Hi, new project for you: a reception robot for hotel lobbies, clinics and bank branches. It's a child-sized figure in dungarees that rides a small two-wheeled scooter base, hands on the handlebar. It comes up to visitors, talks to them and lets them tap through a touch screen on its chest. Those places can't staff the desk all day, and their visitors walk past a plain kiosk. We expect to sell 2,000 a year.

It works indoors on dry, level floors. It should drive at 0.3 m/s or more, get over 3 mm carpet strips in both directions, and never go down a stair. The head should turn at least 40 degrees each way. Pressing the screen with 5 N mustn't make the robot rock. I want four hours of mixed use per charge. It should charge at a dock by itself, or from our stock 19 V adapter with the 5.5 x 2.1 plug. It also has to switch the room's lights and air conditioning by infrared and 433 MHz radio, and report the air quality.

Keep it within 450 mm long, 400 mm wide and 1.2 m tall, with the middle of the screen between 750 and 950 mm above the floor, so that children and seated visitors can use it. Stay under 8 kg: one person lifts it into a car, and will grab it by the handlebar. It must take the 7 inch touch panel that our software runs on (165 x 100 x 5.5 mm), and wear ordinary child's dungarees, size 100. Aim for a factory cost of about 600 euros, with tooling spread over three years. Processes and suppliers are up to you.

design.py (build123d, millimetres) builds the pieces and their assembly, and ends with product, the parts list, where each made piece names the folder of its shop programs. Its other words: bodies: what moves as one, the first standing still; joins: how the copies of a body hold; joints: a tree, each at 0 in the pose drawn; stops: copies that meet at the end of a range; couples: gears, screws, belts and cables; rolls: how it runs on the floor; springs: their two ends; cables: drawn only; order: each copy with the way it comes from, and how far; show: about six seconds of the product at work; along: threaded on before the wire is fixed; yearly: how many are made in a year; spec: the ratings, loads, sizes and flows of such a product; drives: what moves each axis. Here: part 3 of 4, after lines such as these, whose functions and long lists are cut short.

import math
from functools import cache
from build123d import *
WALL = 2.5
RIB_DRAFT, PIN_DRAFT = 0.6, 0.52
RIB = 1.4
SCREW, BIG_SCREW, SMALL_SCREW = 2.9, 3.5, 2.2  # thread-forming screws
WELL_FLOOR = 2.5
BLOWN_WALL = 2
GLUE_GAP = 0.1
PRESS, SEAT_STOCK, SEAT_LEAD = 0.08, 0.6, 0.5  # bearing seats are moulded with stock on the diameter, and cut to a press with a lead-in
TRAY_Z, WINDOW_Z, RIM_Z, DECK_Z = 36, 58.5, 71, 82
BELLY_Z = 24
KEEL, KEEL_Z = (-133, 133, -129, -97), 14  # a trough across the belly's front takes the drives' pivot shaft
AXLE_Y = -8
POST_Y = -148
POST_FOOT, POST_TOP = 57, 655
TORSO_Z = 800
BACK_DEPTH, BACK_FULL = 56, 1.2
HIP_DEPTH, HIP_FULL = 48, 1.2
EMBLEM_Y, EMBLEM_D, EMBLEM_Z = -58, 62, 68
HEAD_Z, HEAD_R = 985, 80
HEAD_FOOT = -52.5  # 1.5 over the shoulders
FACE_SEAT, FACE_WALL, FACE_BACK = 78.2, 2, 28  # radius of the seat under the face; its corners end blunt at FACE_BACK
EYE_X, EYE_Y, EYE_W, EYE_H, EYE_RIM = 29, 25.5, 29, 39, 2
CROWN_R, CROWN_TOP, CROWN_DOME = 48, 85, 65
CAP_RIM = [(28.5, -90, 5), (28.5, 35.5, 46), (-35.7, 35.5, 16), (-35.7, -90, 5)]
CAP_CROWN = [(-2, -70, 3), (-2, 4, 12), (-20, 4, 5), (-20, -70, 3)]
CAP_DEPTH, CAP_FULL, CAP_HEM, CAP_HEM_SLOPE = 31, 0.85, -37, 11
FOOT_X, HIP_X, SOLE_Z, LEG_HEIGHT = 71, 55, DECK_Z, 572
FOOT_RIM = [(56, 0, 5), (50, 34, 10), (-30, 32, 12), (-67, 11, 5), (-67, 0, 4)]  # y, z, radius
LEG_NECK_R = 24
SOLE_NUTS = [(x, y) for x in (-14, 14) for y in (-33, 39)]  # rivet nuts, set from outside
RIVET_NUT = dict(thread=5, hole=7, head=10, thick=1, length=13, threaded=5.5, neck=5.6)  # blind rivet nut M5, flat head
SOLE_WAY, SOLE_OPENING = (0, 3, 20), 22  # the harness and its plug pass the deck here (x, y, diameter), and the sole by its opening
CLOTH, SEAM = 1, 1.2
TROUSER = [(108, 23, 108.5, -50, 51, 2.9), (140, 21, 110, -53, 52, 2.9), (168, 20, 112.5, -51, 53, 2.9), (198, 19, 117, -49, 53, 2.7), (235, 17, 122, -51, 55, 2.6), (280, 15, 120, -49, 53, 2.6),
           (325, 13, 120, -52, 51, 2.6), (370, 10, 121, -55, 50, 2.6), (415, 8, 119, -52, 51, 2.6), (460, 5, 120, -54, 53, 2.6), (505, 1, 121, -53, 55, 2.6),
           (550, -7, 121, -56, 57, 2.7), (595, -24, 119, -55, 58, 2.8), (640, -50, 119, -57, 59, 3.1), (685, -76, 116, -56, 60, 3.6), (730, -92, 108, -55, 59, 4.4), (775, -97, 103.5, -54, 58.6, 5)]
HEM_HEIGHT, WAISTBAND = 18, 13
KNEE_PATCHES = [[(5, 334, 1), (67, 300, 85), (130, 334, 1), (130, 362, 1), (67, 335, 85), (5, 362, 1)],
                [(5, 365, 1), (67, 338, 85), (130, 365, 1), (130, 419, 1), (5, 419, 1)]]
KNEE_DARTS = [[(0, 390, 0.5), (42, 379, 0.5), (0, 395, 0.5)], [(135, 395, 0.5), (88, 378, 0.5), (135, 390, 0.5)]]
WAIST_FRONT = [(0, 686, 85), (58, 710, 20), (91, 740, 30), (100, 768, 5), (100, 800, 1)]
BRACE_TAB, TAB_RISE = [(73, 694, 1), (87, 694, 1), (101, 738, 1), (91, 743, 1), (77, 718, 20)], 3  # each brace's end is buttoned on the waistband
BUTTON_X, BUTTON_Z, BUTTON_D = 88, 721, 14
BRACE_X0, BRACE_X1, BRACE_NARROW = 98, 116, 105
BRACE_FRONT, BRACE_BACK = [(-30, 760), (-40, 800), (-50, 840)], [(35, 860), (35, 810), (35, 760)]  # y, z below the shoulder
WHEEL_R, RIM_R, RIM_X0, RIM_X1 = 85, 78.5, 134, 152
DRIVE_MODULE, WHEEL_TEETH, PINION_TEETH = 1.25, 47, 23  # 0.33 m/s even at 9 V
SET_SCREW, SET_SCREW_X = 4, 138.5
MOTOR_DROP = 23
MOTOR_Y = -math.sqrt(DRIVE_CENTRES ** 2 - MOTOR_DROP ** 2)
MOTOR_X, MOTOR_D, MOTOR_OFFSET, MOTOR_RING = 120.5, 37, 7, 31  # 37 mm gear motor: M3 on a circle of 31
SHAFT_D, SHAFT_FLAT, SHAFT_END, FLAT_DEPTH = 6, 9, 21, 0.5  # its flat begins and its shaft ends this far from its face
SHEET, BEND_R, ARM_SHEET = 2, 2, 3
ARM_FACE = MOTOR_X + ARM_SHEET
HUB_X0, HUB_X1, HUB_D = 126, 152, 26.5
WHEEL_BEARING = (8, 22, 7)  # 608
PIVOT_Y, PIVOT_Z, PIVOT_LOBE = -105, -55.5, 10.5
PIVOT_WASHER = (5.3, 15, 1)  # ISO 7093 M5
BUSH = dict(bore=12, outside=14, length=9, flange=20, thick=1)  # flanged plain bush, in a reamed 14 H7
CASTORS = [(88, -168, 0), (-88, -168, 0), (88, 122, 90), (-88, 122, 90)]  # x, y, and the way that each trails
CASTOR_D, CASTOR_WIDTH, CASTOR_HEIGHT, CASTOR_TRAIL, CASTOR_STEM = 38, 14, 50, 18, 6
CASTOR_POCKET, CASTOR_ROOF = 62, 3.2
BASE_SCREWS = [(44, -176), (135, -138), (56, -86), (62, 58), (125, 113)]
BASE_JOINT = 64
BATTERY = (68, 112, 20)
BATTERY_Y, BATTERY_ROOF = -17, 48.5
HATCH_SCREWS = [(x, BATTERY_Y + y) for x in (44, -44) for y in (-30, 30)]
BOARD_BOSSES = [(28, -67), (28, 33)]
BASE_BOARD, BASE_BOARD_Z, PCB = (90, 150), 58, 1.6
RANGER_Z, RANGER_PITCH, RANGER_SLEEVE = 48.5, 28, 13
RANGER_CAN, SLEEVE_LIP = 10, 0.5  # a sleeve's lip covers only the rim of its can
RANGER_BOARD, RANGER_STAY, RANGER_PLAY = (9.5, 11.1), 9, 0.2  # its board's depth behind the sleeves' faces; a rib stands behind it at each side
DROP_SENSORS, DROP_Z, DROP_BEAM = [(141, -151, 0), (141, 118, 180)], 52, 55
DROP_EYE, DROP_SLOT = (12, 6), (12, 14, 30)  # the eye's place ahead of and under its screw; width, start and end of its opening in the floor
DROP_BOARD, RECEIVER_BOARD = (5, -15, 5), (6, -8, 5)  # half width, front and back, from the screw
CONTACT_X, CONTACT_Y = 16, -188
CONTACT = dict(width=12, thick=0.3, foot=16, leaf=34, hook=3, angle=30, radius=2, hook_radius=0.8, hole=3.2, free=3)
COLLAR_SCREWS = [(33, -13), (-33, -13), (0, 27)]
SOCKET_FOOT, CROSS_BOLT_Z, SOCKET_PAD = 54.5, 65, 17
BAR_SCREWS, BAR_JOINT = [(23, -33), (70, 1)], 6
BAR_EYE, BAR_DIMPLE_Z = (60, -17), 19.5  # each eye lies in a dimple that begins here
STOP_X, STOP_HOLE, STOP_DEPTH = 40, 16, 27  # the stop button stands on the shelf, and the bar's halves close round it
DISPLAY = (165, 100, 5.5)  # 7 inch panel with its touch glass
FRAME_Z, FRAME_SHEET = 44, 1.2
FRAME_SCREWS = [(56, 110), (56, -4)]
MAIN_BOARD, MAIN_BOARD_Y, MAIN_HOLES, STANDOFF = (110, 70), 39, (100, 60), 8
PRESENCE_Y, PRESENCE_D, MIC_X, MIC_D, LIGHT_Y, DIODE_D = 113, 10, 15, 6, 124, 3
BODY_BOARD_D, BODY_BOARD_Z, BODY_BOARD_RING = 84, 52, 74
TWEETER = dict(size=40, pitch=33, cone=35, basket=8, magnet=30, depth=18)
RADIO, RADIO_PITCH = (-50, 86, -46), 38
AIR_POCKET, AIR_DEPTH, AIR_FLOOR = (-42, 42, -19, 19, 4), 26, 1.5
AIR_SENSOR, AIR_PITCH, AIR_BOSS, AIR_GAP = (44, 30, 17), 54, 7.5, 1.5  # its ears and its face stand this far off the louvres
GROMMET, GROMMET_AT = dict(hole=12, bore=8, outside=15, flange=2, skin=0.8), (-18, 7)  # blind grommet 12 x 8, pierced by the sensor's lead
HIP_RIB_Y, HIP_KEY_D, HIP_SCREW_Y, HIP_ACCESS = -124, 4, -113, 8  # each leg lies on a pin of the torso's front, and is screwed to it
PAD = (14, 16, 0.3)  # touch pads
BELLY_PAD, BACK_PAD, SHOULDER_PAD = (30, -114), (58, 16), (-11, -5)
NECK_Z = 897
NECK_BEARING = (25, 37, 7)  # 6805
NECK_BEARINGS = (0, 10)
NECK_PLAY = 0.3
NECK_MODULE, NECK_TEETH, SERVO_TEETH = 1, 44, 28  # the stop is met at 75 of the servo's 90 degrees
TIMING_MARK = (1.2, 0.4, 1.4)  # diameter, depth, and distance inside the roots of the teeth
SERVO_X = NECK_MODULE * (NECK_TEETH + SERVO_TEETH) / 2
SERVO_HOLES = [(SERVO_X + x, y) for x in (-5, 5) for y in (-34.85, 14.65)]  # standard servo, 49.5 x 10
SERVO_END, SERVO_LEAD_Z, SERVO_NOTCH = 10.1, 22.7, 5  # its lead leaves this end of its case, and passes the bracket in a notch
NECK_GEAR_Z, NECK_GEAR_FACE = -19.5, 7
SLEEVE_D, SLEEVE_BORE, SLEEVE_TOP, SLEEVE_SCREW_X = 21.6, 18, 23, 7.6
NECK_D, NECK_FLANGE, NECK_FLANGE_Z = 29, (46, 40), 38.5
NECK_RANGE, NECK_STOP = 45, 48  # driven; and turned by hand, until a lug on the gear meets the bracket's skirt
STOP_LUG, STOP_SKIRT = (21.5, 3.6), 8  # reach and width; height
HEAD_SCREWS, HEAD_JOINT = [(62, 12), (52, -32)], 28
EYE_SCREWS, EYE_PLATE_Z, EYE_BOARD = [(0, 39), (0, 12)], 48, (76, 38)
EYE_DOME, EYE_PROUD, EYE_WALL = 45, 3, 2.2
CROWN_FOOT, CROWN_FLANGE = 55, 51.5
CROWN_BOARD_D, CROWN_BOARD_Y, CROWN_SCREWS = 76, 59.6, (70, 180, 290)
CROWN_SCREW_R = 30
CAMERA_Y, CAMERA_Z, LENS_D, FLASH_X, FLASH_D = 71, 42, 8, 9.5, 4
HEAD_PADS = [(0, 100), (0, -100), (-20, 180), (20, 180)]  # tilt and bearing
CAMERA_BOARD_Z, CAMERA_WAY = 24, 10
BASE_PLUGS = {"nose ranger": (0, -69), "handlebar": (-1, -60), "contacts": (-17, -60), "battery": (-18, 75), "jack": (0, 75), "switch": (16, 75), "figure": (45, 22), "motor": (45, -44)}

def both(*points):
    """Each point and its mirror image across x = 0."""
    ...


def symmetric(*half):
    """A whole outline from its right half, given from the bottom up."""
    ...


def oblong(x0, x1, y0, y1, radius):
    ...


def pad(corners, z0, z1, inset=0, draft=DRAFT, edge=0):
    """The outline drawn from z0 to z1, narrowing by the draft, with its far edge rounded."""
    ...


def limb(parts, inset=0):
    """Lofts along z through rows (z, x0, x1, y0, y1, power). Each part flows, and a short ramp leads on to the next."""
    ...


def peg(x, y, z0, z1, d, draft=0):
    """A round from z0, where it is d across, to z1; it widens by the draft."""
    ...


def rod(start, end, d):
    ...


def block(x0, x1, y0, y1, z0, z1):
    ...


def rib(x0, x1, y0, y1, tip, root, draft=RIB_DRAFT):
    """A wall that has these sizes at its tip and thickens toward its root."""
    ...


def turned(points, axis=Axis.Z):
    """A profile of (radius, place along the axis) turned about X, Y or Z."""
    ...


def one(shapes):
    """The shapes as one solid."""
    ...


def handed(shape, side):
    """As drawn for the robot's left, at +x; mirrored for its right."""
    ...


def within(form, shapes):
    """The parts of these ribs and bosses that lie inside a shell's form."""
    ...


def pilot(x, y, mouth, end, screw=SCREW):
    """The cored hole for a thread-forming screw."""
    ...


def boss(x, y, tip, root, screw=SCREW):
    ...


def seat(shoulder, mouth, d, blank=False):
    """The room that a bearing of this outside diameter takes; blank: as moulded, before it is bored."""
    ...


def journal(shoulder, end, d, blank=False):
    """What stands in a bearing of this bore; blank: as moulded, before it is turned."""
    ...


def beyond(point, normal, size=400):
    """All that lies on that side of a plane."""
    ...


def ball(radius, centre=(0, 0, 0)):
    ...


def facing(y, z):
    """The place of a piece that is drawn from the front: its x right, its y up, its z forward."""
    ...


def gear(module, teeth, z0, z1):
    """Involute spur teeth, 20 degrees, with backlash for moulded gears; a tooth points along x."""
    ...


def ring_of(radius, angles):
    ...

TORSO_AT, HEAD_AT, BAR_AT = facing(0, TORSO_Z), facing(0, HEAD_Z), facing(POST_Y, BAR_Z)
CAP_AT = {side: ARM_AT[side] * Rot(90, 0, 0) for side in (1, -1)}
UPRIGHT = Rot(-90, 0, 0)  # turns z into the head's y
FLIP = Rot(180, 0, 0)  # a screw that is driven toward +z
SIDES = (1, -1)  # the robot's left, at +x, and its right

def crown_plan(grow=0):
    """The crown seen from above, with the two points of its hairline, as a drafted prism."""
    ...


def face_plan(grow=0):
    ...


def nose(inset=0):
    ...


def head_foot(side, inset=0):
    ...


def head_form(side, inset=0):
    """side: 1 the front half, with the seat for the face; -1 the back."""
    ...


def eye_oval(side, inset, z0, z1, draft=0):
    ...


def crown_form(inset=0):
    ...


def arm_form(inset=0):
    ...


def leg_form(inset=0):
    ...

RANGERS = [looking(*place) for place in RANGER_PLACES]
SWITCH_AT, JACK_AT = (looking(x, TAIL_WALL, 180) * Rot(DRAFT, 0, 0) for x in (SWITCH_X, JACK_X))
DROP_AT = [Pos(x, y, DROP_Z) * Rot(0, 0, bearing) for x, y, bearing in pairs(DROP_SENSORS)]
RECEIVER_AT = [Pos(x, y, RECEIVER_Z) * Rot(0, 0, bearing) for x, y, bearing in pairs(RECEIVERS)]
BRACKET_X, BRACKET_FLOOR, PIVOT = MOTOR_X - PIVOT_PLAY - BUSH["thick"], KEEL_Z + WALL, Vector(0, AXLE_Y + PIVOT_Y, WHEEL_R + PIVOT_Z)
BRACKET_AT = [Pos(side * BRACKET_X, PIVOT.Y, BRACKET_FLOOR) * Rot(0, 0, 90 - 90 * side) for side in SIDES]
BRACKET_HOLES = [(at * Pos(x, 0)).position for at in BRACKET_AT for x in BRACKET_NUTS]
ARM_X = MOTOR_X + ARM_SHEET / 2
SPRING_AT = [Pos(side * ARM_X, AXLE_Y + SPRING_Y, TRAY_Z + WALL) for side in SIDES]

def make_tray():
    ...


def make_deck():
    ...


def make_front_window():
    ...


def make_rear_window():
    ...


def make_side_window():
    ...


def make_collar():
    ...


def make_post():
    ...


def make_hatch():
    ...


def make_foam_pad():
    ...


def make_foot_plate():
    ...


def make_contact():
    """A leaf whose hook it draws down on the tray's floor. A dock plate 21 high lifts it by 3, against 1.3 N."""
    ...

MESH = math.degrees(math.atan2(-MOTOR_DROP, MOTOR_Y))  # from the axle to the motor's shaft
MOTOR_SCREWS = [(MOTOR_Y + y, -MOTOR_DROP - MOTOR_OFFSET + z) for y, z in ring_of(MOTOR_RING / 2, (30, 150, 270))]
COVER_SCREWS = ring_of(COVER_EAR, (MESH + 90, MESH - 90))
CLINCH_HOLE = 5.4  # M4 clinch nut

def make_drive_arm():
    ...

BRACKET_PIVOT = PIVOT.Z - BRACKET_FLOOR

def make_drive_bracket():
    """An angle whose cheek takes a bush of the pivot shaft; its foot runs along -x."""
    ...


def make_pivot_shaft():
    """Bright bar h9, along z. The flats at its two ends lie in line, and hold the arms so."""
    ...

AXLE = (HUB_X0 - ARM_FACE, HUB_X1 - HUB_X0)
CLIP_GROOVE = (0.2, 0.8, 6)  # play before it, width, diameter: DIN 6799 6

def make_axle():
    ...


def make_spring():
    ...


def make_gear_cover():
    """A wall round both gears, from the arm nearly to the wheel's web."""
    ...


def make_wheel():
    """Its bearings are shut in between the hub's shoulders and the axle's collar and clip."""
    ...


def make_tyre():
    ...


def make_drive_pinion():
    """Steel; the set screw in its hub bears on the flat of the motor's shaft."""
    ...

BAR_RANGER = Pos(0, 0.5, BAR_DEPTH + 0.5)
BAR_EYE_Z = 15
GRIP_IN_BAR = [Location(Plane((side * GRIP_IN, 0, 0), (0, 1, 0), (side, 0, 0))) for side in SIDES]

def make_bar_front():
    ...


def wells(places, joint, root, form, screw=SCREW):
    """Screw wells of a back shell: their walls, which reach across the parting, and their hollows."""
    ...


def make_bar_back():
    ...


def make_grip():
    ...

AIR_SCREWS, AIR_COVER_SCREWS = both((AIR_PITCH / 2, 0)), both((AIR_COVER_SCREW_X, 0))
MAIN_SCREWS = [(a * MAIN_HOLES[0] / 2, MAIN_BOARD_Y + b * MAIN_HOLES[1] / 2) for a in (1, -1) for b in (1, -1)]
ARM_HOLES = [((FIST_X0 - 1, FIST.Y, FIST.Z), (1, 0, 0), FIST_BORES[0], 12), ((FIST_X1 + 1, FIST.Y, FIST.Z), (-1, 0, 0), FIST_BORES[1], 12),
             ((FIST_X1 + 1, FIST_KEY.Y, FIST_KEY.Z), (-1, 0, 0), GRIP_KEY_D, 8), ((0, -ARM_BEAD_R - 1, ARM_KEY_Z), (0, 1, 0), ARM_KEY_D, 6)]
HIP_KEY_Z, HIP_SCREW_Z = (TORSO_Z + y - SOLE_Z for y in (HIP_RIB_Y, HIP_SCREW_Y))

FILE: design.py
LEG_HOLES = [*(((x, y, -1), (0, 0, 1), d, 8) for x, y, d in [*((x, y, RIVET_NUT["hole"]) for x, y in SOLE_NUTS), (*SOLE_WAY[:2], SOLE_OPENING)]),
             *(((HIP_X - FOOT_X, -way * (LEG_NECK_R + 1), z), (0, way, 0), d, 8) for way, z, d in ((1, HIP_KEY_Z, HIP_KEY_D), (1, HIP_SCREW_Z, BIG_SCREW + 0.4), (-1, HIP_SCREW_Z, HIP_ACCESS)))]


def blown(form, holes):
    with BuildPart() as piece:
        add(form())
        add(form(BLOWN_WALL), mode=Mode.SUBTRACT)
        add([rod(at, Vector(at) + Vector(along) * depth, d) for at, along, d, depth in holes], mode=Mode.SUBTRACT)
    return piece.part


@cache
def make_left_arm():
    return blown(arm_form, ARM_HOLES)


def make_right_arm():
    return handed(make_left_arm(), -1)


@cache
def make_left_leg():
    return blown(leg_form, LEG_HOLES)


def make_right_leg():
    return handed(make_left_leg(), -1)


# ---------------------------------------------------------------- neck

NECK_AT = Pos(0, 0, NECK_Z)
BRACKET_FACE = FRAME_SHEET - FRAME_Z
EAR_Z = TORSO_Z + FRAME_SCREWS[0][1] - NECK_Z
TUBE_TOP = NECK_BEARINGS[1] + NECK_BEARING[2]
SPLINE_Z = (-11.6, -15.4)


def spline(z0, z1):
    """The servo's output: 25 teeth on 5.9."""
    points = [ring_of(2.95 - 0.3 * (k % 2), [7.2 * k])[0] for k in range(50)]
    return Solid.extrude(Face(Wire.make_polygon([(x, y, z0) for x, y in points])), (0, 0, z1 - z0))


def stop_skirt():
    """A ring under the bracket, open where the gear's lug swings."""
    reach, width = STOP_LUG
    apex = width / 2 / math.sin(math.radians(NECK_STOP))
    upper, lower = ((apex + x, y, 1) for x, y in ring_of(2 * reach, (180 - NECK_STOP, 180 + NECK_STOP)))
    ring = peg(0, 0, 0, -STOP_SKIRT, 2 * reach, -1) - peg(0, 0, 0, -STOP_SKIRT, NECK_BEARING[1] + 1.4, 1)
    return ring - pad([(apex, 0, 1), upper, (-3 * reach, 0, 1), lower], 0, -STOP_SKIRT, 0, -1)


def ear_holes(reach=0):
    return [rod((x, BRACKET_FACE - reach, EAR_Z), (x, BRACKET_FACE + WALL + 1, EAR_Z), SCREW + 0.4) for x, _ in both(FRAME_SCREWS[0])]


def neck_bracket_body(blank):
    (_, outside, width), (x, _) = NECK_BEARING, FRAME_SCREWS[0]
    with BuildPart() as bracket:
        add(pad(symmetric((x + 7, BRACKET_FACE, 1), (x + 7, -22, 8), (47, 22, 6), (24, 34, 6)), 0, WALL, 0, 0))
        add([peg(0, 0, TUBE_TOP, WALL, outside + 5, RIB_DRAFT), stop_skirt()])
        for way in (1, -1):
            add(rib(way * (x - 5.5), way * (x + 5.5), BRACKET_FACE, BRACKET_FACE + WALL - 0.06, EAR_Z + 5, WALL))  # ear
            add(rib(way * (x + 4), way * (x + 5.4), BRACKET_FACE + 1, -24, EAR_Z - 3, WALL))
        add([beyond((0, BRACKET_FACE, 0), (0, -1, 0)), *ear_holes()], mode=Mode.SUBTRACT)
        add([rib(-RIB / 2, RIB / 2, BRACKET_FACE + 1, 32, 10, WALL), rib(-x + 2, 0, -22, -22 + RIB, 8, WALL)])
        add([peg(px, py, 8, WALL, 2.1 * SMALL_SCREW, RIB_DRAFT) for px, py in SERVO_HOLES])
        add([pilot(px, py, 8, 0, SMALL_SCREW) for px, py in SERVO_HOLES], mode=Mode.SUBTRACT)
        add(block(SERVO_X - 10.25, SERVO_X + 10.25, -30.55, SERVO_END + 0.25, 0, WALL), mode=Mode.SUBTRACT)  # standard servo, 40.4 x 20
        add(block(SERVO_X - SERVO_NOTCH / 2, SERVO_X + SERVO_NOTCH / 2, SERVO_END, SERVO_END + SERVO_NOTCH, 0, WALL), mode=Mode.SUBTRACT)
        add([peg(0, 0, width, TUBE_TOP, outside - 2.4, 1), seat(width, 0, outside, blank), seat(NECK_BEARINGS[1], TUBE_TOP, outside, blank)], mode=Mode.SUBTRACT)
    return bracket.part


def make_neck_bracket():
    """Its bearings are shut in between its own shoulders and those of the gear and the neck."""
    return neck_bracket_body(blank=False)


def sleeve_pilots():
    return [pilot(x, 0, SLEEVE_TOP, SLEEVE_TOP - 9, SMALL_SCREW) for x in (SLEEVE_SCREW_X, -SLEEVE_SCREW_X)]


GEAR_JOURNAL, NECK_JOURNAL = (-NECK_PLAY, NECK_BEARING[2] + SEAT_LEAD), (TUBE_TOP, NECK_BEARINGS[1] - 1)  # shoulder and end


def timing_mark(teeth, angle, face):
    """A dimple in a gear's underside. The two marks face each other with the head straight and the servo at its middle."""
    d, depth, inside = TIMING_MARK
    return peg(*ring_of(NECK_MODULE * (teeth / 2 - 1.25) - inside, [angle])[0], face, face + depth, d)


def neck_gear_body(blank):
    top, (bore, _, width), (reach, lug) = NECK_GEAR_Z + NECK_GEAR_FACE, NECK_BEARING, STOP_LUG
    with BuildPart() as wheel:
        add(gear(NECK_MODULE, NECK_TEETH, NECK_GEAR_Z, top))
        add([peg(0, 0, top - WALL, NECK_GEAR_Z, NECK_MODULE * (NECK_TEETH - 8), 1), timing_mark(NECK_TEETH, 0, NECK_GEAR_Z)], mode=Mode.SUBTRACT)
        add([peg(0, 0, -NECK_PLAY, top, bore + 2.4, 1), journal(*GEAR_JOURNAL, bore, blank), peg(0, 0, SLEEVE_TOP, width, SLEEVE_D, RIB_DRAFT)])
        add(rib(-reach, -bore / 2, -lug / 2, lug / 2, -1, top))
        add([peg(0, 0, SLEEVE_TOP, NECK_GEAR_Z, SLEEVE_BORE, RIB_DRAFT), peg(0, 0, width - 2, NECK_GEAR_Z, bore - 4.4, 2)], mode=Mode.SUBTRACT)
        add([peg(x, 0, SLEEVE_TOP, SLEEVE_TOP - 9, 5.4, -RIB_DRAFT) for x in (SLEEVE_SCREW_X, -SLEEVE_SCREW_X)])
        add(sleeve_pilots(), mode=Mode.SUBTRACT)
    return wheel.part


def make_neck_gear():
    """The gear with its stop lug and its hollow sleeve, which stands in the lower bearing and reaches up into the neck."""
    return neck_gear_body(blank=False)


def make_neck_pinion():
    low, high, hollow = NECK_GEAR_Z - 0.5, NECK_GEAR_Z + NECK_GEAR_FACE + 0.5, NECK_MODULE * (SERVO_TEETH - 8)
    with BuildPart() as pinion:
        add(gear(NECK_MODULE, SERVO_TEETH, low, high))
        add([peg(0, 0, SPLINE_Z[1] - 2, low, hollow, 1), timing_mark(SERVO_TEETH, 180 - 180 / SERVO_TEETH, low)], mode=Mode.SUBTRACT)
        add(peg(0, 0, high, SPLINE_Z[1] + 0.5, hollow + 0.5, -1) - peg(0, 0, high, SPLINE_Z[1], 10, 1), mode=Mode.SUBTRACT)
        add([spline(high, SPLINE_Z[1]), peg(0, 0, low, high, 3.2)], mode=Mode.SUBTRACT)
    return pinion.part


def neck_body(blank):
    floor, (wide, deep) = SLEEVE_TOP + WALL, NECK_FLANGE
    with BuildPart() as neck:
        add(pad(oblong(-wide / 2, wide / 2, -deep / 2, deep / 2, 3), NECK_FLANGE_Z, NECK_FLANGE_Z + WALL, 0, 0))
        add([peg(0, 0, NECK_FLANGE_Z, TUBE_TOP, NECK_D, -RIB_DRAFT), journal(*NECK_JOURNAL, NECK_BEARING[0], blank)])
        add([peg(0, 0, SLEEVE_TOP, 0, SLEEVE_D + 0.4, RIB_DRAFT), peg(0, 0, floor, NECK_FLANGE_Z + WALL, NECK_D - 5.2, 1)], mode=Mode.SUBTRACT)
        with BuildSketch(Plane.XY.offset(SLEEVE_TOP)):
            SlotOverall(SLEEVE_BORE, 9, rotation=90)
            with Locations(*both((SLEEVE_SCREW_X, 0))):
                Circle((SMALL_SCREW + 0.3) / 2)
        extrude(amount=WALL, mode=Mode.SUBTRACT)
    return neck.part


def make_neck():
    """It stands in the upper bearing and is screwed on the sleeve; the head's halves close on its flange."""
    return neck_body(blank=False)


# ---------------------------------------------------------------- head

CROWN_BOSSES = [(x, y) for x, y in ring_of(CROWN_SCREW_R, [a - 90 for a in CROWN_SCREWS])]


def head_openings(reach=0):
    """For the neck, and for the crown with its flange."""
    return [rod((0, HEAD_FOOT - 1 - reach, 0), (0, HEAD_FOOT + WALL + 1, 0), NECK_D + 0.2), crown_plan(), rod((0, CROWN_FOOT, 0), (0, CROWN_FOOT + 2.1, 0), 2 * CROWN_FLANGE + 0.4)]

def head_half(side):
    """The shell, with ribs that take the neck's flange and carry the crown."""
    low, root = NECK_Z + NECK_FLANGE_Z - HEAD_Z, side * HEAD_R
    slot = block(-30, 30, low - 0.05, low + WALL + 0.05, 0, side * (NECK_FLANGE[1] / 2 + 0.1))
    ribs = [rib(x - 1, x + 1, HEAD_FOOT, low + 8, 0, root, 0.5) - slot for x in (19, -19)]
    ribs += [rib(x - RIB / 2, x + RIB / 2, CROWN_FOOT - 7, CROWN_FOOT - 0.1, side * 28, root, 0.5) for x in (32, -32)]
    with BuildPart() as half:
        add(head_form(side))
        add(head_form(side, WALL), mode=Mode.SUBTRACT)
        add(within(head_form(side, WALL / 2), ribs))
        if side > 0:
            add(peg(0, 0, 0, -2, 2 * HEAD_R - 2.7) - peg(0, 0, 0, -2, 2 * HEAD_R - 4.8) - head_foot(1, WALL + 1))  # tongue
        else:
            add(peg(0, 0, 0, -2.2, 2 * HEAD_R - 2.4) - peg(0, 0, 0, -2.2, 2 * HEAD_R - 5.4) - head_foot(1, WALL + 0.7), mode=Mode.SUBTRACT)  # rebate
        add(head_openings(), mode=Mode.SUBTRACT)
    return half.part


def make_head_front():
    with BuildPart() as front:
        add(head_half(1))
        add(within(head_form(1, WALL / 2), [*(boss(x, y, HEAD_JOINT, HEAD_R) for x, y in both(*HEAD_SCREWS)), *(boss(x, y, EYE_PLATE_Z + 2, HEAD_R) for x, y in EYE_SCREWS)]))
        add([eye_oval(side, -0.5, EYE_PLATE_Z, HEAD_R) for side in (1, -1)], mode=Mode.SUBTRACT)
    return front.part


def make_head_back():
    walls, hollows = wells(both(*HEAD_SCREWS), HEAD_JOINT, -HEAD_R, head_form(-1, WALL / 2))
    with BuildPart() as back:
        add(head_half(-1))
        add(walls)
        add(hollows, mode=Mode.SUBTRACT)
    return back.part


def face_form(inset=0):
    return one([ball(FACE_SEAT + FACE_WALL - inset), nose(inset)])


def make_face_plate():
    with BuildPart() as face:
        add(face_form())
        add(face_form(FACE_WALL), mode=Mode.SUBTRACT)
        add(face_plan(-0.15), mode=Mode.INTERSECT)
        add([crown_plan(), beyond((0, 0, FACE_BACK), (0, 0, -1)), *(eye_oval(side, -0.3, EYE_PLATE_Z, HEAD_R + 5) for side in (1, -1))], mode=Mode.SUBTRACT)
    return face.part


def eye_ball(side, inset=0):
    """The dome of an eye, which looks straight out from the head's centre."""
    way = Vector(side * EYE_X, EYE_Y, math.sqrt(HEAD_R ** 2 - EYE_X ** 2 - EYE_Y ** 2)).normalized()
    return ball(EYE_DOME - inset, way * (HEAD_R + EYE_PROUD - EYE_DOME))


def make_eye_cups():
    """Two light wells on one bridge; their mouths are the eyes' dark rims."""
    with BuildPart() as cups:
        with BuildSketch(Plane.XY.offset(EYE_PLATE_Z)):
            with Locations((0, EYE_Y)):
                Rectangle(2 * EYE_X, EYE_H - 3)
            with Locations(*EYE_SCREWS):
                Circle((SCREW + 0.4) / 2, mode=Mode.SUBTRACT)
        extrude(amount=2)
        for side in (1, -1):
            add(eye_oval(side, -0.3, EYE_PLATE_Z, HEAD_R + 5, 0.6) & ball(HEAD_R + 0.7))
            add(eye_oval(side, EYE_RIM + 0.9, EYE_PLATE_Z, HEAD_R + 5, -0.7), mode=Mode.SUBTRACT)
            add(eye_oval(side, EYE_RIM - 0.3, EYE_PLATE_Z + 3, HEAD_R + 5, -0.7) - eye_ball(side, EYE_WALL), mode=Mode.SUBTRACT)  # the lens's seat
    return cups.part


def eye_lens(side):
    with BuildPart() as lens:
        add(eye_ball(side) - eye_ball(side, EYE_WALL))
        add(eye_oval(side, EYE_RIM - 0.25, EYE_PLATE_Z + 3, HEAD_R + 5, -0.7), mode=Mode.INTERSECT)
    return lens.part


def make_left_eye():
    return eye_lens(1)


def make_right_eye():
    return handed(eye_lens(1), -1)


def camera_barrels(z0, z1, gap=GLUE_GAP):
    return [peg(0, CAMERA_Y, z0, z1, LENS_D + gap), *(peg(x, CAMERA_Y, z0, z1, FLASH_D + gap) for x in (FLASH_X, -FLASH_X))]


def crown_room(inset):
    return crown_form(inset) & turned([(0, CROWN_FOOT), (CROWN_R - inset, CROWN_FOOT), (CROWN_R - inset - 0.8, 100), (0, 100)], Axis.Y)


def make_crown():
    with BuildPart() as crown:
        add(crown_form() & crown_plan(-0.15))
        add(rod((0, CROWN_FOOT, 0), (0, CROWN_FOOT + 2, 0), 2 * CROWN_FLANGE) - beyond((0, 0, 20), (0, 0, 1)))
        add(crown_room(WALL), mode=Mode.SUBTRACT)
        add(within(crown_room(WALL / 2), [UPRIGHT * boss(x, y, CROWN_BOARD_Y, CROWN_TOP) for x, y in CROWN_BOSSES]))
        add(within(crown_room(WALL / 2), [UPRIGHT * rib(-13.5, 13.5, -CAMERA_BOARD_Z - 0.15, -CAMERA_BOARD_Z - 2.3, CAMERA_Y - 5.8, CROWN_TOP)]))  # the camera's seat
        add(camera_barrels(CAMERA_BOARD_Z - 2, CROWN_R), mode=Mode.SUBTRACT)
    return crown.part


# ---------------------------------------------------------------- circuit boards, bare

BASE_BOARD_HOLES = [(x, y - BATTERY_Y) for x, y in both(*BOARD_BOSSES)]
BODY_BOARD_HOLES = ring_of(BODY_BOARD_RING / 2, (45, 135, 225, 315))
EYE_BOARD_HOLES = [(x, y - EYE_Y) for x, y in EYE_SCREWS]
BOARD_CORNER, BOARD_HOLE = 3, 3.2


def bare_board(size, holes, way=0):
    with BuildPart() as board:
        with BuildSketch():
            RectangleRounded(*size, BOARD_CORNER) if isinstance(size, tuple) else Circle(size / 2)
            with Locations(*holes):
                Circle(BOARD_HOLE / 2, mode=Mode.SUBTRACT)
            if way:
                Circle(way / 2, mode=Mode.SUBTRACT)
        extrude(amount=PCB)
    return board.part


def make_base_board():
    return bare_board(BASE_BOARD, BASE_BOARD_HOLES)


def make_body_board():
    return bare_board(BODY_BOARD_D, BODY_BOARD_HOLES)


def make_eye_board():
    return bare_board(EYE_BOARD, EYE_BOARD_HOLES)


def make_crown_board():
    return bare_board(CROWN_BOARD_D, CROWN_BOSSES, CAMERA_WAY)


# ---------------------------------------------------------------- bought: dungarees

def brace():
    """One strap, from the waist in front over the shoulder to the waist behind."""
    top, flat, deep = CAP_RIM[1][1] + 0.5, CAP_CROWN[1][1], CAP_DEPTH + 0.5
    arc = Edge.make_bezier((0, flat, deep), (0, top, deep), (0, top, 0), weights=[1, CAP_FULL, 1])
    over = [Vector(0, y, deep) for y in (-42, -27, -12)] + [arc.position_at(k / 4) for k in range(5)]
    over += [Vector(0, p.Y, -p.Z) for p in over[-2:-4:-1]]
    placed = [(CAP_AT[1] * Pos(p)).position for p in over]
    path = Edge.make_spline([Vector(BRACE_X0, y, z) for y, z in [*BRACE_FRONT, *((p.Y, p.Z) for p in placed), *BRACE_BACK]])
    inner = [path.position_at(k / 40) for k in range(41)]
    outer = [p + Vector(1, 0, 0).cross(path.tangent_at(k / 40)) * (CLOTH + SEAM) for k, p in enumerate(inner)]
    band = Face(Wire([Edge.make_spline(inner), Edge.make_line(inner[-1], outer[-1]), Edge.make_spline(outer[::-1]), Edge.make_line(outer[0], inner[0])]))
    tuck = facing(0, 0) * pad([(BRACE_NARROW, 700, 1), (130, 700, 1), (130, 874, 1), (BRACE_X1, 872, 10), (BRACE_NARROW, 835, 40)], 0, 90, 0, 0)  # the arm pushes it aside
    return Solid.extrude(band, (BRACE_X1 - BRACE_X0, 0, 0)) - tuck


@cache
def trouser_leg(inset):
    return limb([TROUSER], inset)


def make_dungarees():
    front, (foot, *_), (waist, *_) = facing(0, 0), TROUSER[0], TROUSER[-1]
    opening = symmetric(*WAIST_FRONT)
    hem, side_seam = block(-140, 140, -80, 80, foot - 1, foot + HEM_HEIGHT), block(100, 140, -1.5, 1.5, foot, waist)
    waistband = [block(-140, 140, 2, 80, waist - WAISTBAND, waist + 1), front * pad(opening, 8, 90, -WAISTBAND, 0)]
    patches = [front * pad(patch, 8, 90, 0, 0).cut(*(pad(dart, 0, 100, 0, 0) for dart in KNEE_DARTS)) for patch in KNEE_PATCHES]
    single_ply = block(-130, 135, -75, 75, foot - 0.5, waist + 0.5).cut(hem, side_seam, *waistband, *patches)
    with BuildPart() as dungarees:
        add(trouser_leg(-SEAM) - (single_ply - trouser_leg(0)))
        add(trouser_leg(-TAB_RISE) & front * pad(BRACE_TAB, 8, 90, 0, 0))
        add(trouser_leg(CLOTH), mode=Mode.SUBTRACT)
        add(front * pad(opening, 10, 90, 0, 0), mode=Mode.SUBTRACT)
        add(Pos(0, 0, SOLE_Z) * (Plane.YZ * pad(FOOT_RIM, 0, 140, -1, 0)), mode=Mode.SUBTRACT)  # the hem rests on the foot
        add(brace())
        add(beyond((0, 0, 0), (1, 0, 0), 1000), mode=Mode.INTERSECT)
        mirror(about=Plane.YZ)
    return dungarees.part


def button_place(side):
    point, normal = min(trouser_leg(-TAB_RISE).find_intersection_points(Axis((BUTTON_X, -100, BUTTON_Z), (0, 1, 0))), key=lambda hit: hit[0].Y)
    return Location(Plane((side * point.X, point.Y, point.Z), z_dir=(side * normal.X, normal.Y, normal.Z)))


def make_button():
    r = BUTTON_D / 2
    with BuildPart() as button:
        add(turned([(0, 0), (2, 0), (2, 2), (r, 2), (r, 3.2), (r - 1.5, 4), (0, 4.3)]))
    return button.part


# ---------------------------------------------------------------- bought: fasteners and bearings

@cache
def make_screw(d, length, head=None, height=None, tapping=True):
    """A pan head; the shank points to -z."""
    head, height = head or 1.9 * d, height or 0.83 * d
    tip, point = (0.1 * d, 0.8 * d) if tapping else (0.39 * d, 0.12 * d)
    with BuildPart() as screw:
        add(turned([(0, -length), (tip, -length), (d / 2, point - length), (d / 2, 0), (head / 2, 0), (head / 2, 0.5 * height), (0.33 * head, height), (0, height)]))
        with BuildSketch(Plane.XY.offset(height)):
            Rectangle(0.5 * head, 0.12 * head)
            Rectangle(0.12 * head, 0.5 * head)
        extrude(amount=-0.5 * height, mode=Mode.SUBTRACT)
    return screw.part


def make_bolt(d, length, head, height):
    return make_screw(d, length, head, height, False)


def make_nut(d, across, height):
    with BuildPart() as nut:
        with BuildSketch():
            RegularPolygon(across / 2, 6, major_radius=False)
            Circle(d / 2, mode=Mode.SUBTRACT)
        extrude(amount=height)
    return nut.part


def make_ring(bore, outside, height, z=0):
    with BuildPart() as ring:
        add(peg(0, 0, z, z + height, outside) - peg(0, 0, z, z + height, bore))
    return ring.part


def make_clinch_nut():
    with BuildPart() as nut:
        add(turned([(2, -0.9), (CLINCH_HOLE / 2, -0.9), (CLINCH_HOLE / 2, 0), (3.95, 0), (3.95, 2), (2, 2)]))
    return nut.part


def make_rivet_nut():
    """Its body fills the hole; the collar that it folds behind the sole is not drawn"""
    thread, hole, head, thick, length, threaded, neck = RIVET_NUT.values()
    end = thick - length
    with BuildPart() as nut:
        add(turned([(neck / 2, thick), (head / 2, thick), (head / 2, 0), (hole / 2, 0), (hole / 2, end + 0.4), (hole / 2 - 0.4, end), (thread / 2, end), (thread / 2, end + threaded), (neck / 2, end + threaded)]))
    return nut.part


def make_grommet():
    """The panel lies under z = 0. Its skin is pierced by the lead."""
    hole, bore, outside, flange, skin = GROMMET.values()
    back = -AIR_FLOOR - flange
    with BuildPart() as grommet:
        add(turned([(1, flange), (outside / 2 - 0.8, flange), (outside / 2, flange - 0.8), (outside / 2, 0), (hole / 2, 0), (hole / 2, -AIR_FLOOR), (outside / 2, -AIR_FLOOR),
                    (outside / 2, back + 0.8), (outside / 2 - 0.8, back), (bore / 2, back), (bore / 2, flange - skin), (1, flange - skin)]))
    return grommet.part


def make_set_screw():
    with BuildPart() as screw:
        add(turned([(0, 0), (SET_SCREW / 2, 0), (SET_SCREW / 2, -3.5), (1.55, -4), (0, -4)]))
        with BuildSketch():
            RegularPolygon(1, 6, major_radius=False)
        extrude(amount=-1.5, mode=Mode.SUBTRACT)
    return screw.part


def make_bush():
    bore, outside, length, flange, thick = BUSH.values()
    with BuildPart() as bush:
        add(turned([(bore / 2, thick - length), (outside / 2 - 0.45, thick - length), (outside / 2, thick - length + 0.8), (outside / 2, 0), (flange / 2, 0), (flange / 2, thick), (bore / 2 + 0.3, thick), (bore / 2, thick - 0.3)]))
    return bush.part


def make_e_clip():
    with BuildPart() as clip:
        add(make_ring(CLIP_GROOVE[2], 12, 0.7))
        add(block(0, 7, -2.6, 2.6, 0, 0.7), mode=Mode.SUBTRACT)
    return clip.part


# ---------------------------------------------------------------- bought: drives and castors

MOTOR_THREADS = ring_of(MOTOR_RING / 2, range(30, 360, 60))


def make_gear_motor():
    with BuildPart() as motor:
        with Locations((0, -MOTOR_OFFSET)):
            add(turned([(0, 0), (MOTOR_D / 2, 0), (MOTOR_D / 2, -24), (17.25, -24), (17.25, -54.8), (5, -54.8), (5, -57.3), (16.25, -57.3), (16.25, -58.9), (7, -58.9), (7, -67.8), (0, -67.8)]))
            add(block(-7.5, 7.5, -14, -8, -57.3, -64.3))  # plug for six wires
            add([peg(x, y, 0, -3.6, 3) for x, y in MOTOR_THREADS], mode=Mode.SUBTRACT)
        add(peg(0, 0, 0, 6, 12))
        add(peg(0, 0, -6, 6, 6.06), mode=Mode.SUBTRACT)
    return motor.part


def make_motor_shaft():
    with BuildPart() as shaft:
        add(peg(0, 0, -5.9, SHAFT_END, SHAFT_D))
        chamfer(shaft.edges().group_by(Axis.Z)[-1], 0.5)
        add(block(-3, 3, SHAFT_D / 2 - FLAT_DEPTH, 4, SHAFT_FLAT, SHAFT_END), mode=Mode.SUBTRACT)
    return shaft.part


def make_servo():
    """Drawn as it hangs: its output points down, its ears lie under z = 0."""
    with BuildPart() as case:
        add([pad(oblong(-10, 10, -30.3, SERVO_END, 1), -10, 26.7, 0, 0), pad(oblong(-10, 10, -37.35, 17.15, 1.5), -2.5, 0, 0, 0), peg(0, 0, -10, SPLINE_Z[0], 13)])
        add(block(-2.25, 2.25, SERVO_END, SERVO_END + 2.5, SERVO_LEAD_Z - 1.5, SERVO_LEAD_Z + 1.5))  # the lead's grommet
        add([peg(0, 0, SPLINE_Z[0], SPLINE_Z[0] + 2, 6.1), *(peg(x - SERVO_X, y, 0, -2.5, 4.4) for x, y in SERVO_HOLES)], mode=Mode.SUBTRACT)
    return case.part


def make_servo_output():
    with BuildPart() as output:
        add([peg(0, 0, SPLINE_Z[0] + 2, SPLINE_Z[0], 5.9), spline(*SPLINE_Z)])
        add(peg(0, 0, SPLINE_Z[1], SPLINE_Z[1] + 5, 3), mode=Mode.SUBTRACT)
    return output.part


CASTOR_AXLE = Vector(CASTOR_TRAIL, 0, CASTOR_D / 2 - CASTOR_HEIGHT)


def make_castor_head():
    with BuildPart() as head:
        add(turned([(0, 13), (CASTOR_STEM / 2, 13), (CASTOR_STEM / 2, 0), (11, 0), (13, -3), (4, -3), (4, -8.2), (6, -8.2), (6, -9.5), (0, -9.5)]))
    return head.part


def make_castor_fork():
    x, _, z = CASTOR_AXLE
    gap = CASTOR_WIDTH / 2 + 1
    cheek = [(x + 4, z - 7, 5), (x + 8, z + 5, 5), (10, -6, 1), (-9, -6, 1), (x - 8, z - 4, 5)]
    with BuildPart() as fork:
        add(make_ring(8.1, 26, 5, -8.1))
        add([facing(0, 0) * pad(cheek, way * gap, way * (gap + 1.5), 0, 0) for way in (1, -1)])
        add([rod((x, -gap - 2, z), (x, gap + 2, z), 4), *(rod((x, way * (gap + 1.5), z), (x, way * (gap + 3), z), 7) for way in (1, -1))])
    return fork.part


def make_castor_hub():
    half = CASTOR_WIDTH / 2
    with BuildPart() as hub:
        add(turned([(2.05, -half - 0.8), (5, -half - 0.8), (5, -3), (11, -3), (11, -half), (14, -half), (14, half), (11, half), (11, 3), (5, 3), (5, half + 0.8), (2.05, half + 0.8)], Axis.Y))
    return hub.part


def make_castor_tread():
    with BuildPart() as tread:
        add(rod((0, -CASTOR_WIDTH / 2, 0), (0, CASTOR_WIDTH / 2, 0), CASTOR_D))
        fillet(tread.edges().filter_by(GeomType.CIRCLE), 3)
        add(rod((0, -CASTOR_WIDTH, 0), (0, CASTOR_WIDTH, 0), 28), mode=Mode.SUBTRACT)
    return tread.part


# ---------------------------------------------------------------- bought: electrics

def module(shapes, holes=()):
    """A bought unit drawn by its outer blocks, with its screw holes."""
    with BuildPart() as unit:
        add(shapes)
        if holes:
            add([peg(x, y, -5, 5, BOARD_HOLE) for x, y in holes], mode=Mode.SUBTRACT)
    return unit.part


def make_battery():
    wide, long, high = BATTERY
    with BuildPart() as pack:
        Box(wide, long, high, align=(Align.CENTER, Align.CENTER, Align.MAX))
        fillet(pack.edges().filter_by(Axis.X), 8)
        add(Pos(BASE_PLUGS["battery"][0], long / 2) * block(-5.1, 5.1, -3, 4, -4, -9.2))  # XT30 socket
    return pack.part


def make_ranger():
    front, back = RANGER_BOARD
    return module([block(-22.5, 22.5, -7.5, 7.5, -front, -back), block(-4, 4, -2.5, 2.5, -back, -16), *(peg(x, 0, -front, -SLEEVE_LIP, RANGER_CAN) for x in (RANGER_PITCH / 2, -RANGER_PITCH / 2))])


def make_ranger_sleeve():
    inner, outer, lip = RANGER_CAN / 2 - 0.15, RANGER_SLEEVE / 2 + 0.15, RANGER_CAN / 2 - SLEEVE_LIP
    with BuildPart() as sleeve:
        add(turned([(inner, -7), (outer, -7), (outer, 0), (lip, 0), (lip, -SLEEVE_LIP), (inner, -SLEEVE_LIP)]))
    return sleeve.part


def make_drop_sensor():
    """Its eye looks down and out, so many degrees from the plumb."""
    (ahead, under), (half, front, back) = DROP_EYE, DROP_BOARD
    upper, lower = ((y - ahead, z - under, 0.5) for y, z in ring_of(4.2, (180 - DROP_BEAM, -DROP_BEAM)))
    head = Plane.YZ * pad([(-5, 0, 0.5), (upper[0], 0, 0.5), upper, lower, (-5, lower[1], 0.5)], 0.5 - half, half - 0.5, 0, 0)
    return module([block(-half, half, front, back, 0, PCB), head, block(-4, 4, -13, -8, PCB, 6)], [(0, 0)])


def make_receiver():
    half, front, back = RECEIVER_BOARD
    return module([block(-half, half, front, back, 0, PCB), block(-3, 3, front, -3.5, PCB, 8.6)], [(0, 0)])


def make_switch():
    with BuildPart() as housing:
        add([pad(oblong(-10.5, 10.5, -7.5, 7.5, 1), 0, 2, 0, 0), block(-9.45, 9.45, -6.3, 6.3, 0, -12.5), *(block(x - 0.4, x + 0.4, -2.4, 2.4, -12.5, -20) for x in (0, 7))])
        with BuildSketch(Plane.XZ):  # snap wedges
            Polygon((9.4, -1.8), (9.4, -8), (10.15, -2.9), align=None)
            mirror(about=Plane.YZ)
        extrude(amount=2.8, both=True)
        add([block(-8.45, 8.45, -5.6, 5.6, -4.6, 2), rod((0, -6.1, 1), (0, 6.1, 1), 1.3)], mode=Mode.SUBTRACT)
    return housing.part


def make_rocker():
    with BuildPart() as rocker:
        with BuildSketch(Plane.XZ):
            Polygon((0, 1.3), (-7.8, 2.7), (-8, -2), (8, -2), (7.8, 2.7), align=None)
        extrude(amount=5.5, both=True)
        add(rod((0, -6.05, 0), (0, 6.05, 0), 1.2))
    return rocker.part


def make_stop_button():
    """Its collar lies on z = 0, over the handlebar's wall, and its ring nut under it. The head is drawn released."""
    r = STOP_HOLE / 2
    return module([turned([(0, -STOP_DEPTH), (r, -STOP_DEPTH), (r, -6), (9, -6), (9, -3), (r, -3), (r, 0), (11, 0), (11, 2), (7, 2), (7, 8), (12, 9), (12, 14), (9, 17), (0, 17)])])


def make_jack():
    with BuildPart() as jack:
        add(turned([(2.8, 2), (5, 2), (5, 0), (4, 0), (4, -8), (3.25, -8), (3.25, -13), (0, -13), (0, -7), (2.8, -7)]))
    return jack.part


def make_solder_tag():
    return module([peg(0, 0, 0, 0.5, 7), block(-1.5, 1.5, 0, 11, 0, 0.5)], [(0, 0)])


def make_display():
    wide, high, thick = DISPLAY
    return module([block(-wide / 2, wide / 2, -high / 2, high / 2, 0, -thick)])


def make_main_board():
    wide, high = MAIN_BOARD
    parts = [block(-18, 18, -15, 15, PCB, 7), block(24, 42, -12, 8, PCB, 4), block(-44, -26, -12, 12, PCB, 3.5), block(-40, 40, -high / 2, 6 - high / 2, PCB, 8), block(-40, 40, high / 2 - 6, high / 2, PCB, 7)]
    return module([block(-wide / 2, wide / 2, -high / 2, high / 2, 0, PCB), *parts], [(x, y - MAIN_BOARD_Y) for x, y in MAIN_SCREWS])


def make_speaker(size, pitch, cone, basket, magnet, depth):
    """Its rim lies on z = 0, and it sounds toward -z."""
    corners = [(a * pitch / 2, b * pitch / 2) for a in (1, -1) for b in (1, -1)]
    body = turned([(0, 4), (6, 5.5), (cone / 2 - 2, 0), (cone / 2, 0), (cone / 2, 0.8), (magnet / 2, basket), (magnet / 2, depth), (0, depth)])
    return module([pad(oblong(-size / 2, size / 2, -size / 2, size / 2, 3.5), 0, 0.8, 0, 0) - peg(0, 0, 0, 0.8, cone - 2), body], corners)


def make_air_sensor():
    """Its ears lie on z = 0, and it breathes toward -z."""
    (wide, high, deep), ear, face = AIR_SENSOR, AIR_PITCH / 2 + 3.5, AIR_GAP - AIR_BOSS
    return module([block(-wide / 2, wide / 2, -high / 2, high / 2, face, face + deep), block(-ear, ear, -4, 4, 0, PCB)], AIR_SCREWS)


def make_radio():
    return module([block(-22.5, 22.5, -11, 11, 0, PCB), block(-11, 3, -7, 7, PCB, 4.5), rod((9, -9, 3.5), (9, 9, 3.5), 5)], both((RADIO_PITCH / 2, 0)))


def make_presence_sensor():
    return module([turned([(0, -8), (PRESENCE_D / 2, -8), (PRESENCE_D / 2, 2), (3.8, 3.3), (2, 4.2), (0, 4.5)])])


def make_microphone():
    return module([peg(0, 0, 0, -2.7, MIC_D)])


def make_diode():
    return module([peg(0, 0, -2, 3.5, DIODE_D), ball(DIODE_D / 2 - 0.1, (0, 0, 3.5))])


def make_camera():
    return module([block(-13.5, 13.5, CAMERA_Y - 4.5, CAMERA_Y + 4.5, CAMERA_BOARD_Z - 1.2, CAMERA_BOARD_Z), camera_barrels(CAMERA_BOARD_Z, CAMERA_Z, 0)[0]])


def make_flash_lamp():
    return module([peg(0, 0, CAMERA_BOARD_Z - CAMERA_Z, 1, FLASH_D)])


def make_touch_pad():
    return module([block(-PAD[0] / 2, PAD[0] / 2, -PAD[1] / 2, PAD[1] / 2, 0, PAD[2])])


def make_head_pad():
    """The same pad, stuck into the round of the head."""
    return module([(ball(HEAD_R - WALL) - ball(HEAD_R - WALL - PAD[2])) & block(-PAD[1] / 2, PAD[1] / 2, -PAD[0] / 2, PAD[0] / 2, 0, HEAD_R)])


# ---------------------------------------------------------------- places

ALONG_X = Location(Plane((0, 0, 0), (0, 1, 0), (1, 0, 0)))

WINDOW_AT = Pos(0, 0, (WINDOW_Z + RIM_Z) / 2)
CASTOR_AT = [Pos(x, y, CASTOR_HEIGHT) * Rot(0, 0, trail) for x, y, trail in CASTORS]
ROLLER_AT = [at * Pos(CASTOR_AXLE) for at in CASTOR_AT]
CONTACT_AT = [Pos(x, y, TRAY_Z) for x, y in both((CONTACT_X, CONTACT_Y))]
RANGER_AT = [*RANGERS, BAR_AT * BAR_RANGER]
BASE_BOARD_AT = Pos(0, BATTERY_Y, BASE_BOARD_Z)
FOOT_PLATE_Z = DECK_Z - WALL - SHEET
CROSS_BOLT_AT = Pos(0, POST_Y, CROSS_BOLT_Z) * ALONG_X
ROCKER_TILT = 10
BOLT_SEAT = SOCKET_PAD + 0.06

AXLE_AT = [Location(Plane((0, AXLE_Y, WHEEL_R), (0, side, 0), (side, 0, 0))) for side in SIDES]


def in_drives(x, *places):
    """Places (y, z) of the left drive and then of the right one, at x; their z looks outward."""
    return [at * Pos(side * y, z, x) for side, at in zip(SIDES, AXLE_AT) for y, z in places]


MESHES = (MESH, 180 - MESH)
COVER_AT = [at * Rot(0, 0, mesh) for at, mesh in zip(AXLE_AT, MESHES)]
WHEEL_AT = [at * Rot(0, 0, 180 / WHEEL_TEETH) for at in COVER_AT]
MOTOR_AT = in_drives(MOTOR_X, (MOTOR_Y, -MOTOR_DROP))
SHAFT_AT = [at * Rot(0, 0, mesh + 180) for at, mesh in zip(MOTOR_AT, MESHES)]
SET_SCREW_AT = [at * Pos(0, SHAFT_D / 2 - FLAT_DEPTH + 4, SET_SCREW_X - MOTOR_X) * UPRIGHT for at in SHAFT_AT]
WHEEL_BEARING_AT = [at * Pos(0, 0, x) for at in AXLE_AT for x in (HUB_X0, HUB_X1 - WHEEL_BEARING[2])]
STUB_AT, PIVOT_END_AT = in_drives(ARM_FACE, (0, 0)), in_drives(ARM_FACE, (PIVOT_Y, PIVOT_Z))
CLIP_AT = [at * Pos(0, 0, sum(AXLE) + CLIP_GROOVE[0] + 0.05) for at in STUB_AT]
BUSH_AT = [at * Pos(0, 0, BRACKET_PIVOT) * Rot(0, 90, 0) for at in BRACKET_AT]

GRIP_AT = [BAR_AT * at for at in GRIP_IN_BAR]
HIP_SCREW_SEAT = LEG_NECK_R - BLOWN_WALL - 0.42  # the rim of its head lies on the round of the neck
FRAME_BACK = FRAME_Z - FRAME_SHEET
MAIN_BOARD_AT = TORSO_AT * Pos(0, MAIN_BOARD_Y, FRAME_Z - STANDOFF) * Rot(0, 180, 0)
AIR_COVER_AT = TORSO_AT * Pos(0, 0, -BACK_DEPTH)
BODY_BOARD_AT = TORSO_AT * Pos(0, EMBLEM_Y, BODY_BOARD_Z - PCB)
TOUCH_PAD_AT = [*(CAP_AT[side] * Pos(side * SHOULDER_PAD[0], SHOULDER_PAD[1], CAP_DEPTH - WALL) * FLIP for side in SIDES),
                *(TORSO_AT * Pos(x, y, HIP_DEPTH - WALL) * Rot(180, 0, 90) for x, y in both(BELLY_PAD)), *(TORSO_AT * Pos(x, y, WALL - BACK_DEPTH) for x, y in both(BACK_PAD))]

SERVO_AT = NECK_AT * Pos(SERVO_X, 0)
OUTPUT_AT = SERVO_AT * Rot(0, 0, 180 / SERVO_TEETH)
EYE_BOARD_AT = HEAD_AT * Pos(0, EYE_Y, EYE_PLATE_Z - PCB)
CROWN_BOARD_AT = HEAD_AT * UPRIGHT * Pos(0, 0, CROWN_BOARD_Y - PCB)
HEAD_PAD_AT = [HEAD_AT * Rot(0, bearing, 0) * Rot(tilt, 0, 0) for tilt, bearing in HEAD_PADS]


if __name__ == "__main__":
    long_screw, screw, short_screw, small_screw = make_screw(BIG_SCREW, 13), make_screw(SCREW, 9.5), make_screw(SCREW, 8), make_screw(SMALL_SCREW, 9.5)
    side_window, foot_plate, contact, grip = make_side_window(), make_foot_plate(), make_contact(), make_grip()
    drive_bracket, drive_arm, axle, spring, gear_cover = make_drive_bracket(), make_drive_arm(), make_axle(), make_spring(), make_gear_cover()
    wheel, tyre, drive_pinion, rivet_nut = make_wheel(), make_tyre(), make_drive_pinion(), make_rivet_nut()
    gear_motor, motor_shaft, clinch_nut, bush, set_screw, e_clip = make_gear_motor(), make_motor_shaft(), make_clinch_nut(), make_bush(), make_set_screw(), make_e_clip()
    castor_head, castor_fork, castor_hub, castor_tread = make_castor_head(), make_castor_fork(), make_castor_hub(), make_castor_tread()
    ranger, ranger_sleeve, drop_sensor, receiver, solder_tag = make_ranger(), make_ranger_sleeve(), make_drop_sensor(), make_receiver(), make_solder_tag()
    tweeter, microphone, diode, flash_lamp, touch_pad, head_pad, button = make_speaker(**TWEETER), make_microphone(), make_diode(), make_flash_lamp(), make_touch_pad(), make_head_pad(), make_button()
    m3x6, m3x10 = (make_bolt(3, length, 5.6, 2.4) for length in (6, 10))
    m4x8, m4x10 = (make_bolt(4, length, 7.6, 2.2) for length in (8, 10))
    m5x12, m5x16 = (make_bolt(5, length, 9.5, 2.75) for length in (12, 16))
    m3_nut, m6_nut, m4_washer, m6_washer, standoff = make_nut(3, 5.5, 4), make_nut(6, 10, 7), make_ring(4.3, 9, 0.8), make_ring(6.4, 12, 1.6), make_ring(3, 4.2, STANDOFF)
    small_washer, spring_washer, pivot_washer = make_ring(2.7, 6, 0.5), make_ring(3.1, 6.2, 0.8), make_ring(*PIVOT_WASHER)
    # A ball bearing is drawn as its two rings
    wheel_inner, wheel_outer = make_ring(WHEEL_BEARING[0], 12.5, WHEEL_BEARING[2]), make_ring(12.6, *WHEEL_BEARING[1:])
    neck_inner, neck_outer = make_ring(NECK_BEARING[0], 28.8, NECK_BEARING[2]), make_ring(28.9, *NECK_BEARING[1:])

    assembly = Compound(children=[
        Location() * make_tray(),  # Tray-1
        Location() * make_deck(),  # Deck-1
        WINDOW_AT * make_front_window(),  # Front window-1
        WINDOW_AT * make_rear_window(),  # Rear window-1
        *[WINDOW_AT * Rot(0, turn, 0) * side_window for turn in (0, 180)],  # Side window
        *[Pos(x, y, BASE_JOINT - WELL_FLOOR) * FLIP * long_screw for x, y in both(*BASE_SCREWS)],  # Base screw
        Pos(0, BATTERY_Y, BATTERY_ROOF) * make_battery(),  # Battery-1
        Pos(0, BATTERY_Y, BELLY_Z) * make_foam_pad(),  # Foam pad-1
        Pos(0, 0, BELLY_Z) * make_hatch(),  # Hatch-1

        *[Pos(x, y, BELLY_Z - WALL) * FLIP * screw for x, y in HATCH_SCREWS],  # Hatch screw
        BASE_BOARD_AT * make_base_board(),  # Base board-1
        *[BASE_BOARD_AT * Pos(x, y, PCB) * short_screw for x, y in BASE_BOARD_HOLES],  # Base board screw
        *[at * castor_head for at in CASTOR_AT],  # Castor head
        *[at * castor_fork for at in CASTOR_AT],  # Castor fork
        *[at * castor_hub for at in ROLLER_AT],  # Castor hub
        *[at * castor_tread for at in ROLLER_AT],  # Castor tread
        *[at * Pos(0, 0, CASTOR_ROOF) * m6_washer for at in CASTOR_AT],  # Castor washer
        *[at * Pos(0, 0, CASTOR_ROOF + 1.6) * m6_nut for at in CASTOR_AT],  # Castor nut
        *[at * ranger for at in RANGER_AT],  # Ranger
        *[at * Pos(side * RANGER_PITCH / 2, 0) * ranger_sleeve for at in RANGER_AT for side in SIDES],  # Ranger sleeve
        *[at * drop_sensor for at in DROP_AT],  # Drop sensor
        *[at * receiver for at in RECEIVER_AT],  # Infrared receiver
        *[at * Pos(0, 0, PCB) * short_screw for at in DROP_AT + RECEIVER_AT],  # Sensor screw
        SWITCH_AT * make_switch(),  # Main switch-1
        SWITCH_AT * Pos(0, 0, 1) * Rot(0, ROCKER_TILT, 0) * make_rocker(),  # Switch rocker-1
        JACK_AT * make_jack(),  # Charging jack-1
        JACK_AT * Pos(0, 0, -WALL) * FLIP * make_nut(8, 13, 4),  # Jack nut-1
        *[at * contact for at in CONTACT_AT],  # Charging contact
        *[at * Pos(0, 0, -CONTACT["thick"]) * FLIP * m3x10 for at in CONTACT_AT],  # Contact screw
        *[at * Pos(0, 0, WALL) * solder_tag for at in CONTACT_AT],  # Solder tag
        *[at * Pos(0, 0, WALL + 0.5) * spring_washer for at in CONTACT_AT],  # Spring washer
        *[at * Pos(0, 0, WALL + 1.3) * m3_nut for at in CONTACT_AT],  # Contact nut

        *[at * drive_bracket for at in BRACKET_AT],  # Drive bracket
        *[Pos(hole.X, hole.Y, BRACKET_FLOOR + SHEET) * clinch_nut for hole in BRACKET_HOLES],  # Clinch nut
        *[Pos(hole.X, hole.Y, KEEL_Z) * FLIP * m4x8 for hole in BRACKET_HOLES],  # Bracket screw
        *[at * bush for at in BUSH_AT],  # Pivot bush
        *[at * spring for at in SPRING_AT],  # Drive spring
        Pos(PIVOT) * ALONG_X * make_pivot_shaft(),  # Pivot shaft-1
        *[Pos(side * ARM_X - ARM_SHEET / 2, AXLE_Y, WHEEL_R) * ALONG_X * drive_arm for side in SIDES],  # Drive arm
        *[at * pivot_washer for at in PIVOT_END_AT],  # Pivot washer
        *[at * Pos(0, 0, PIVOT_WASHER[2]) * m5x12 for at in PIVOT_END_AT],  # Pivot screw
        *[at * axle for at in STUB_AT],  # Axle
        *[at * Pos(0, 0, -ARM_SHEET) * FLIP * m4_washer for at in STUB_AT],  # Axle washer
        *[at * Pos(0, 0, -ARM_SHEET - 0.8) * FLIP * m4x10 for at in STUB_AT],  # Axle screw
        *[at * e_clip for at in CLIP_AT],  # Axle clip
        *[at * gear_motor for at in MOTOR_AT],  # Gear motor
        *[at * motor_shaft for at in SHAFT_AT],  # Motor shaft
        *[at * m3x6 for at in in_drives(ARM_FACE, *MOTOR_SCREWS)],  # Motor screw
        *[at * Pos(0, 0, -MOTOR_X) * drive_pinion for at in SHAFT_AT],  # Drive pinion
        *[at * set_screw for at in SET_SCREW_AT],  # Set screw
        *[at * gear_cover for at in COVER_AT],  # Gear cover
        *[at * FLIP * screw for at in in_drives(MOTOR_X, *COVER_SCREWS)],  # Cover screw
        *[at * wheel for at in WHEEL_AT],  # Wheel
        *[at * tyre for at in WHEEL_AT],  # Tyre
        *[at * wheel_inner for at in WHEEL_BEARING_AT],  # Wheel bearing inner
        *[at * wheel_outer for at in WHEEL_BEARING_AT],  # Wheel bearing outer

        Pos(0, POST_Y, DECK_Z) * make_collar(),  # Collar-1
        *[Pos(x, POST_Y + y, DECK_Z - WALL) * FLIP * screw for x, y in COLLAR_SCREWS],  # Collar screw
        Pos(0, POST_Y, POST_FOOT) * make_post(),  # Post-1
        CROSS_BOLT_AT * Pos(0, 0, BOLT_SEAT) * make_bolt(4, 40, 7, 4),  # Cross bolt-1
        CROSS_BOLT_AT * Pos(0, 0, -BOLT_SEAT) * FLIP * make_nut(4, 7, 5),  # Cross bolt nut-1
        BAR_AT * make_bar_front(),  # Bar front-1
        BAR_AT * make_bar_back(),  # Bar back-1
        *[BAR_AT * Pos(x, y, BAR_JOINT - WELL_FLOOR) * FLIP * screw for x, y in both(*BAR_SCREWS)],  # Bar screw
        *[BAR_AT * Pos(x, y, BAR_EYE_Z) * diode for x, y in both(BAR_EYE)],  # Bar photodiode
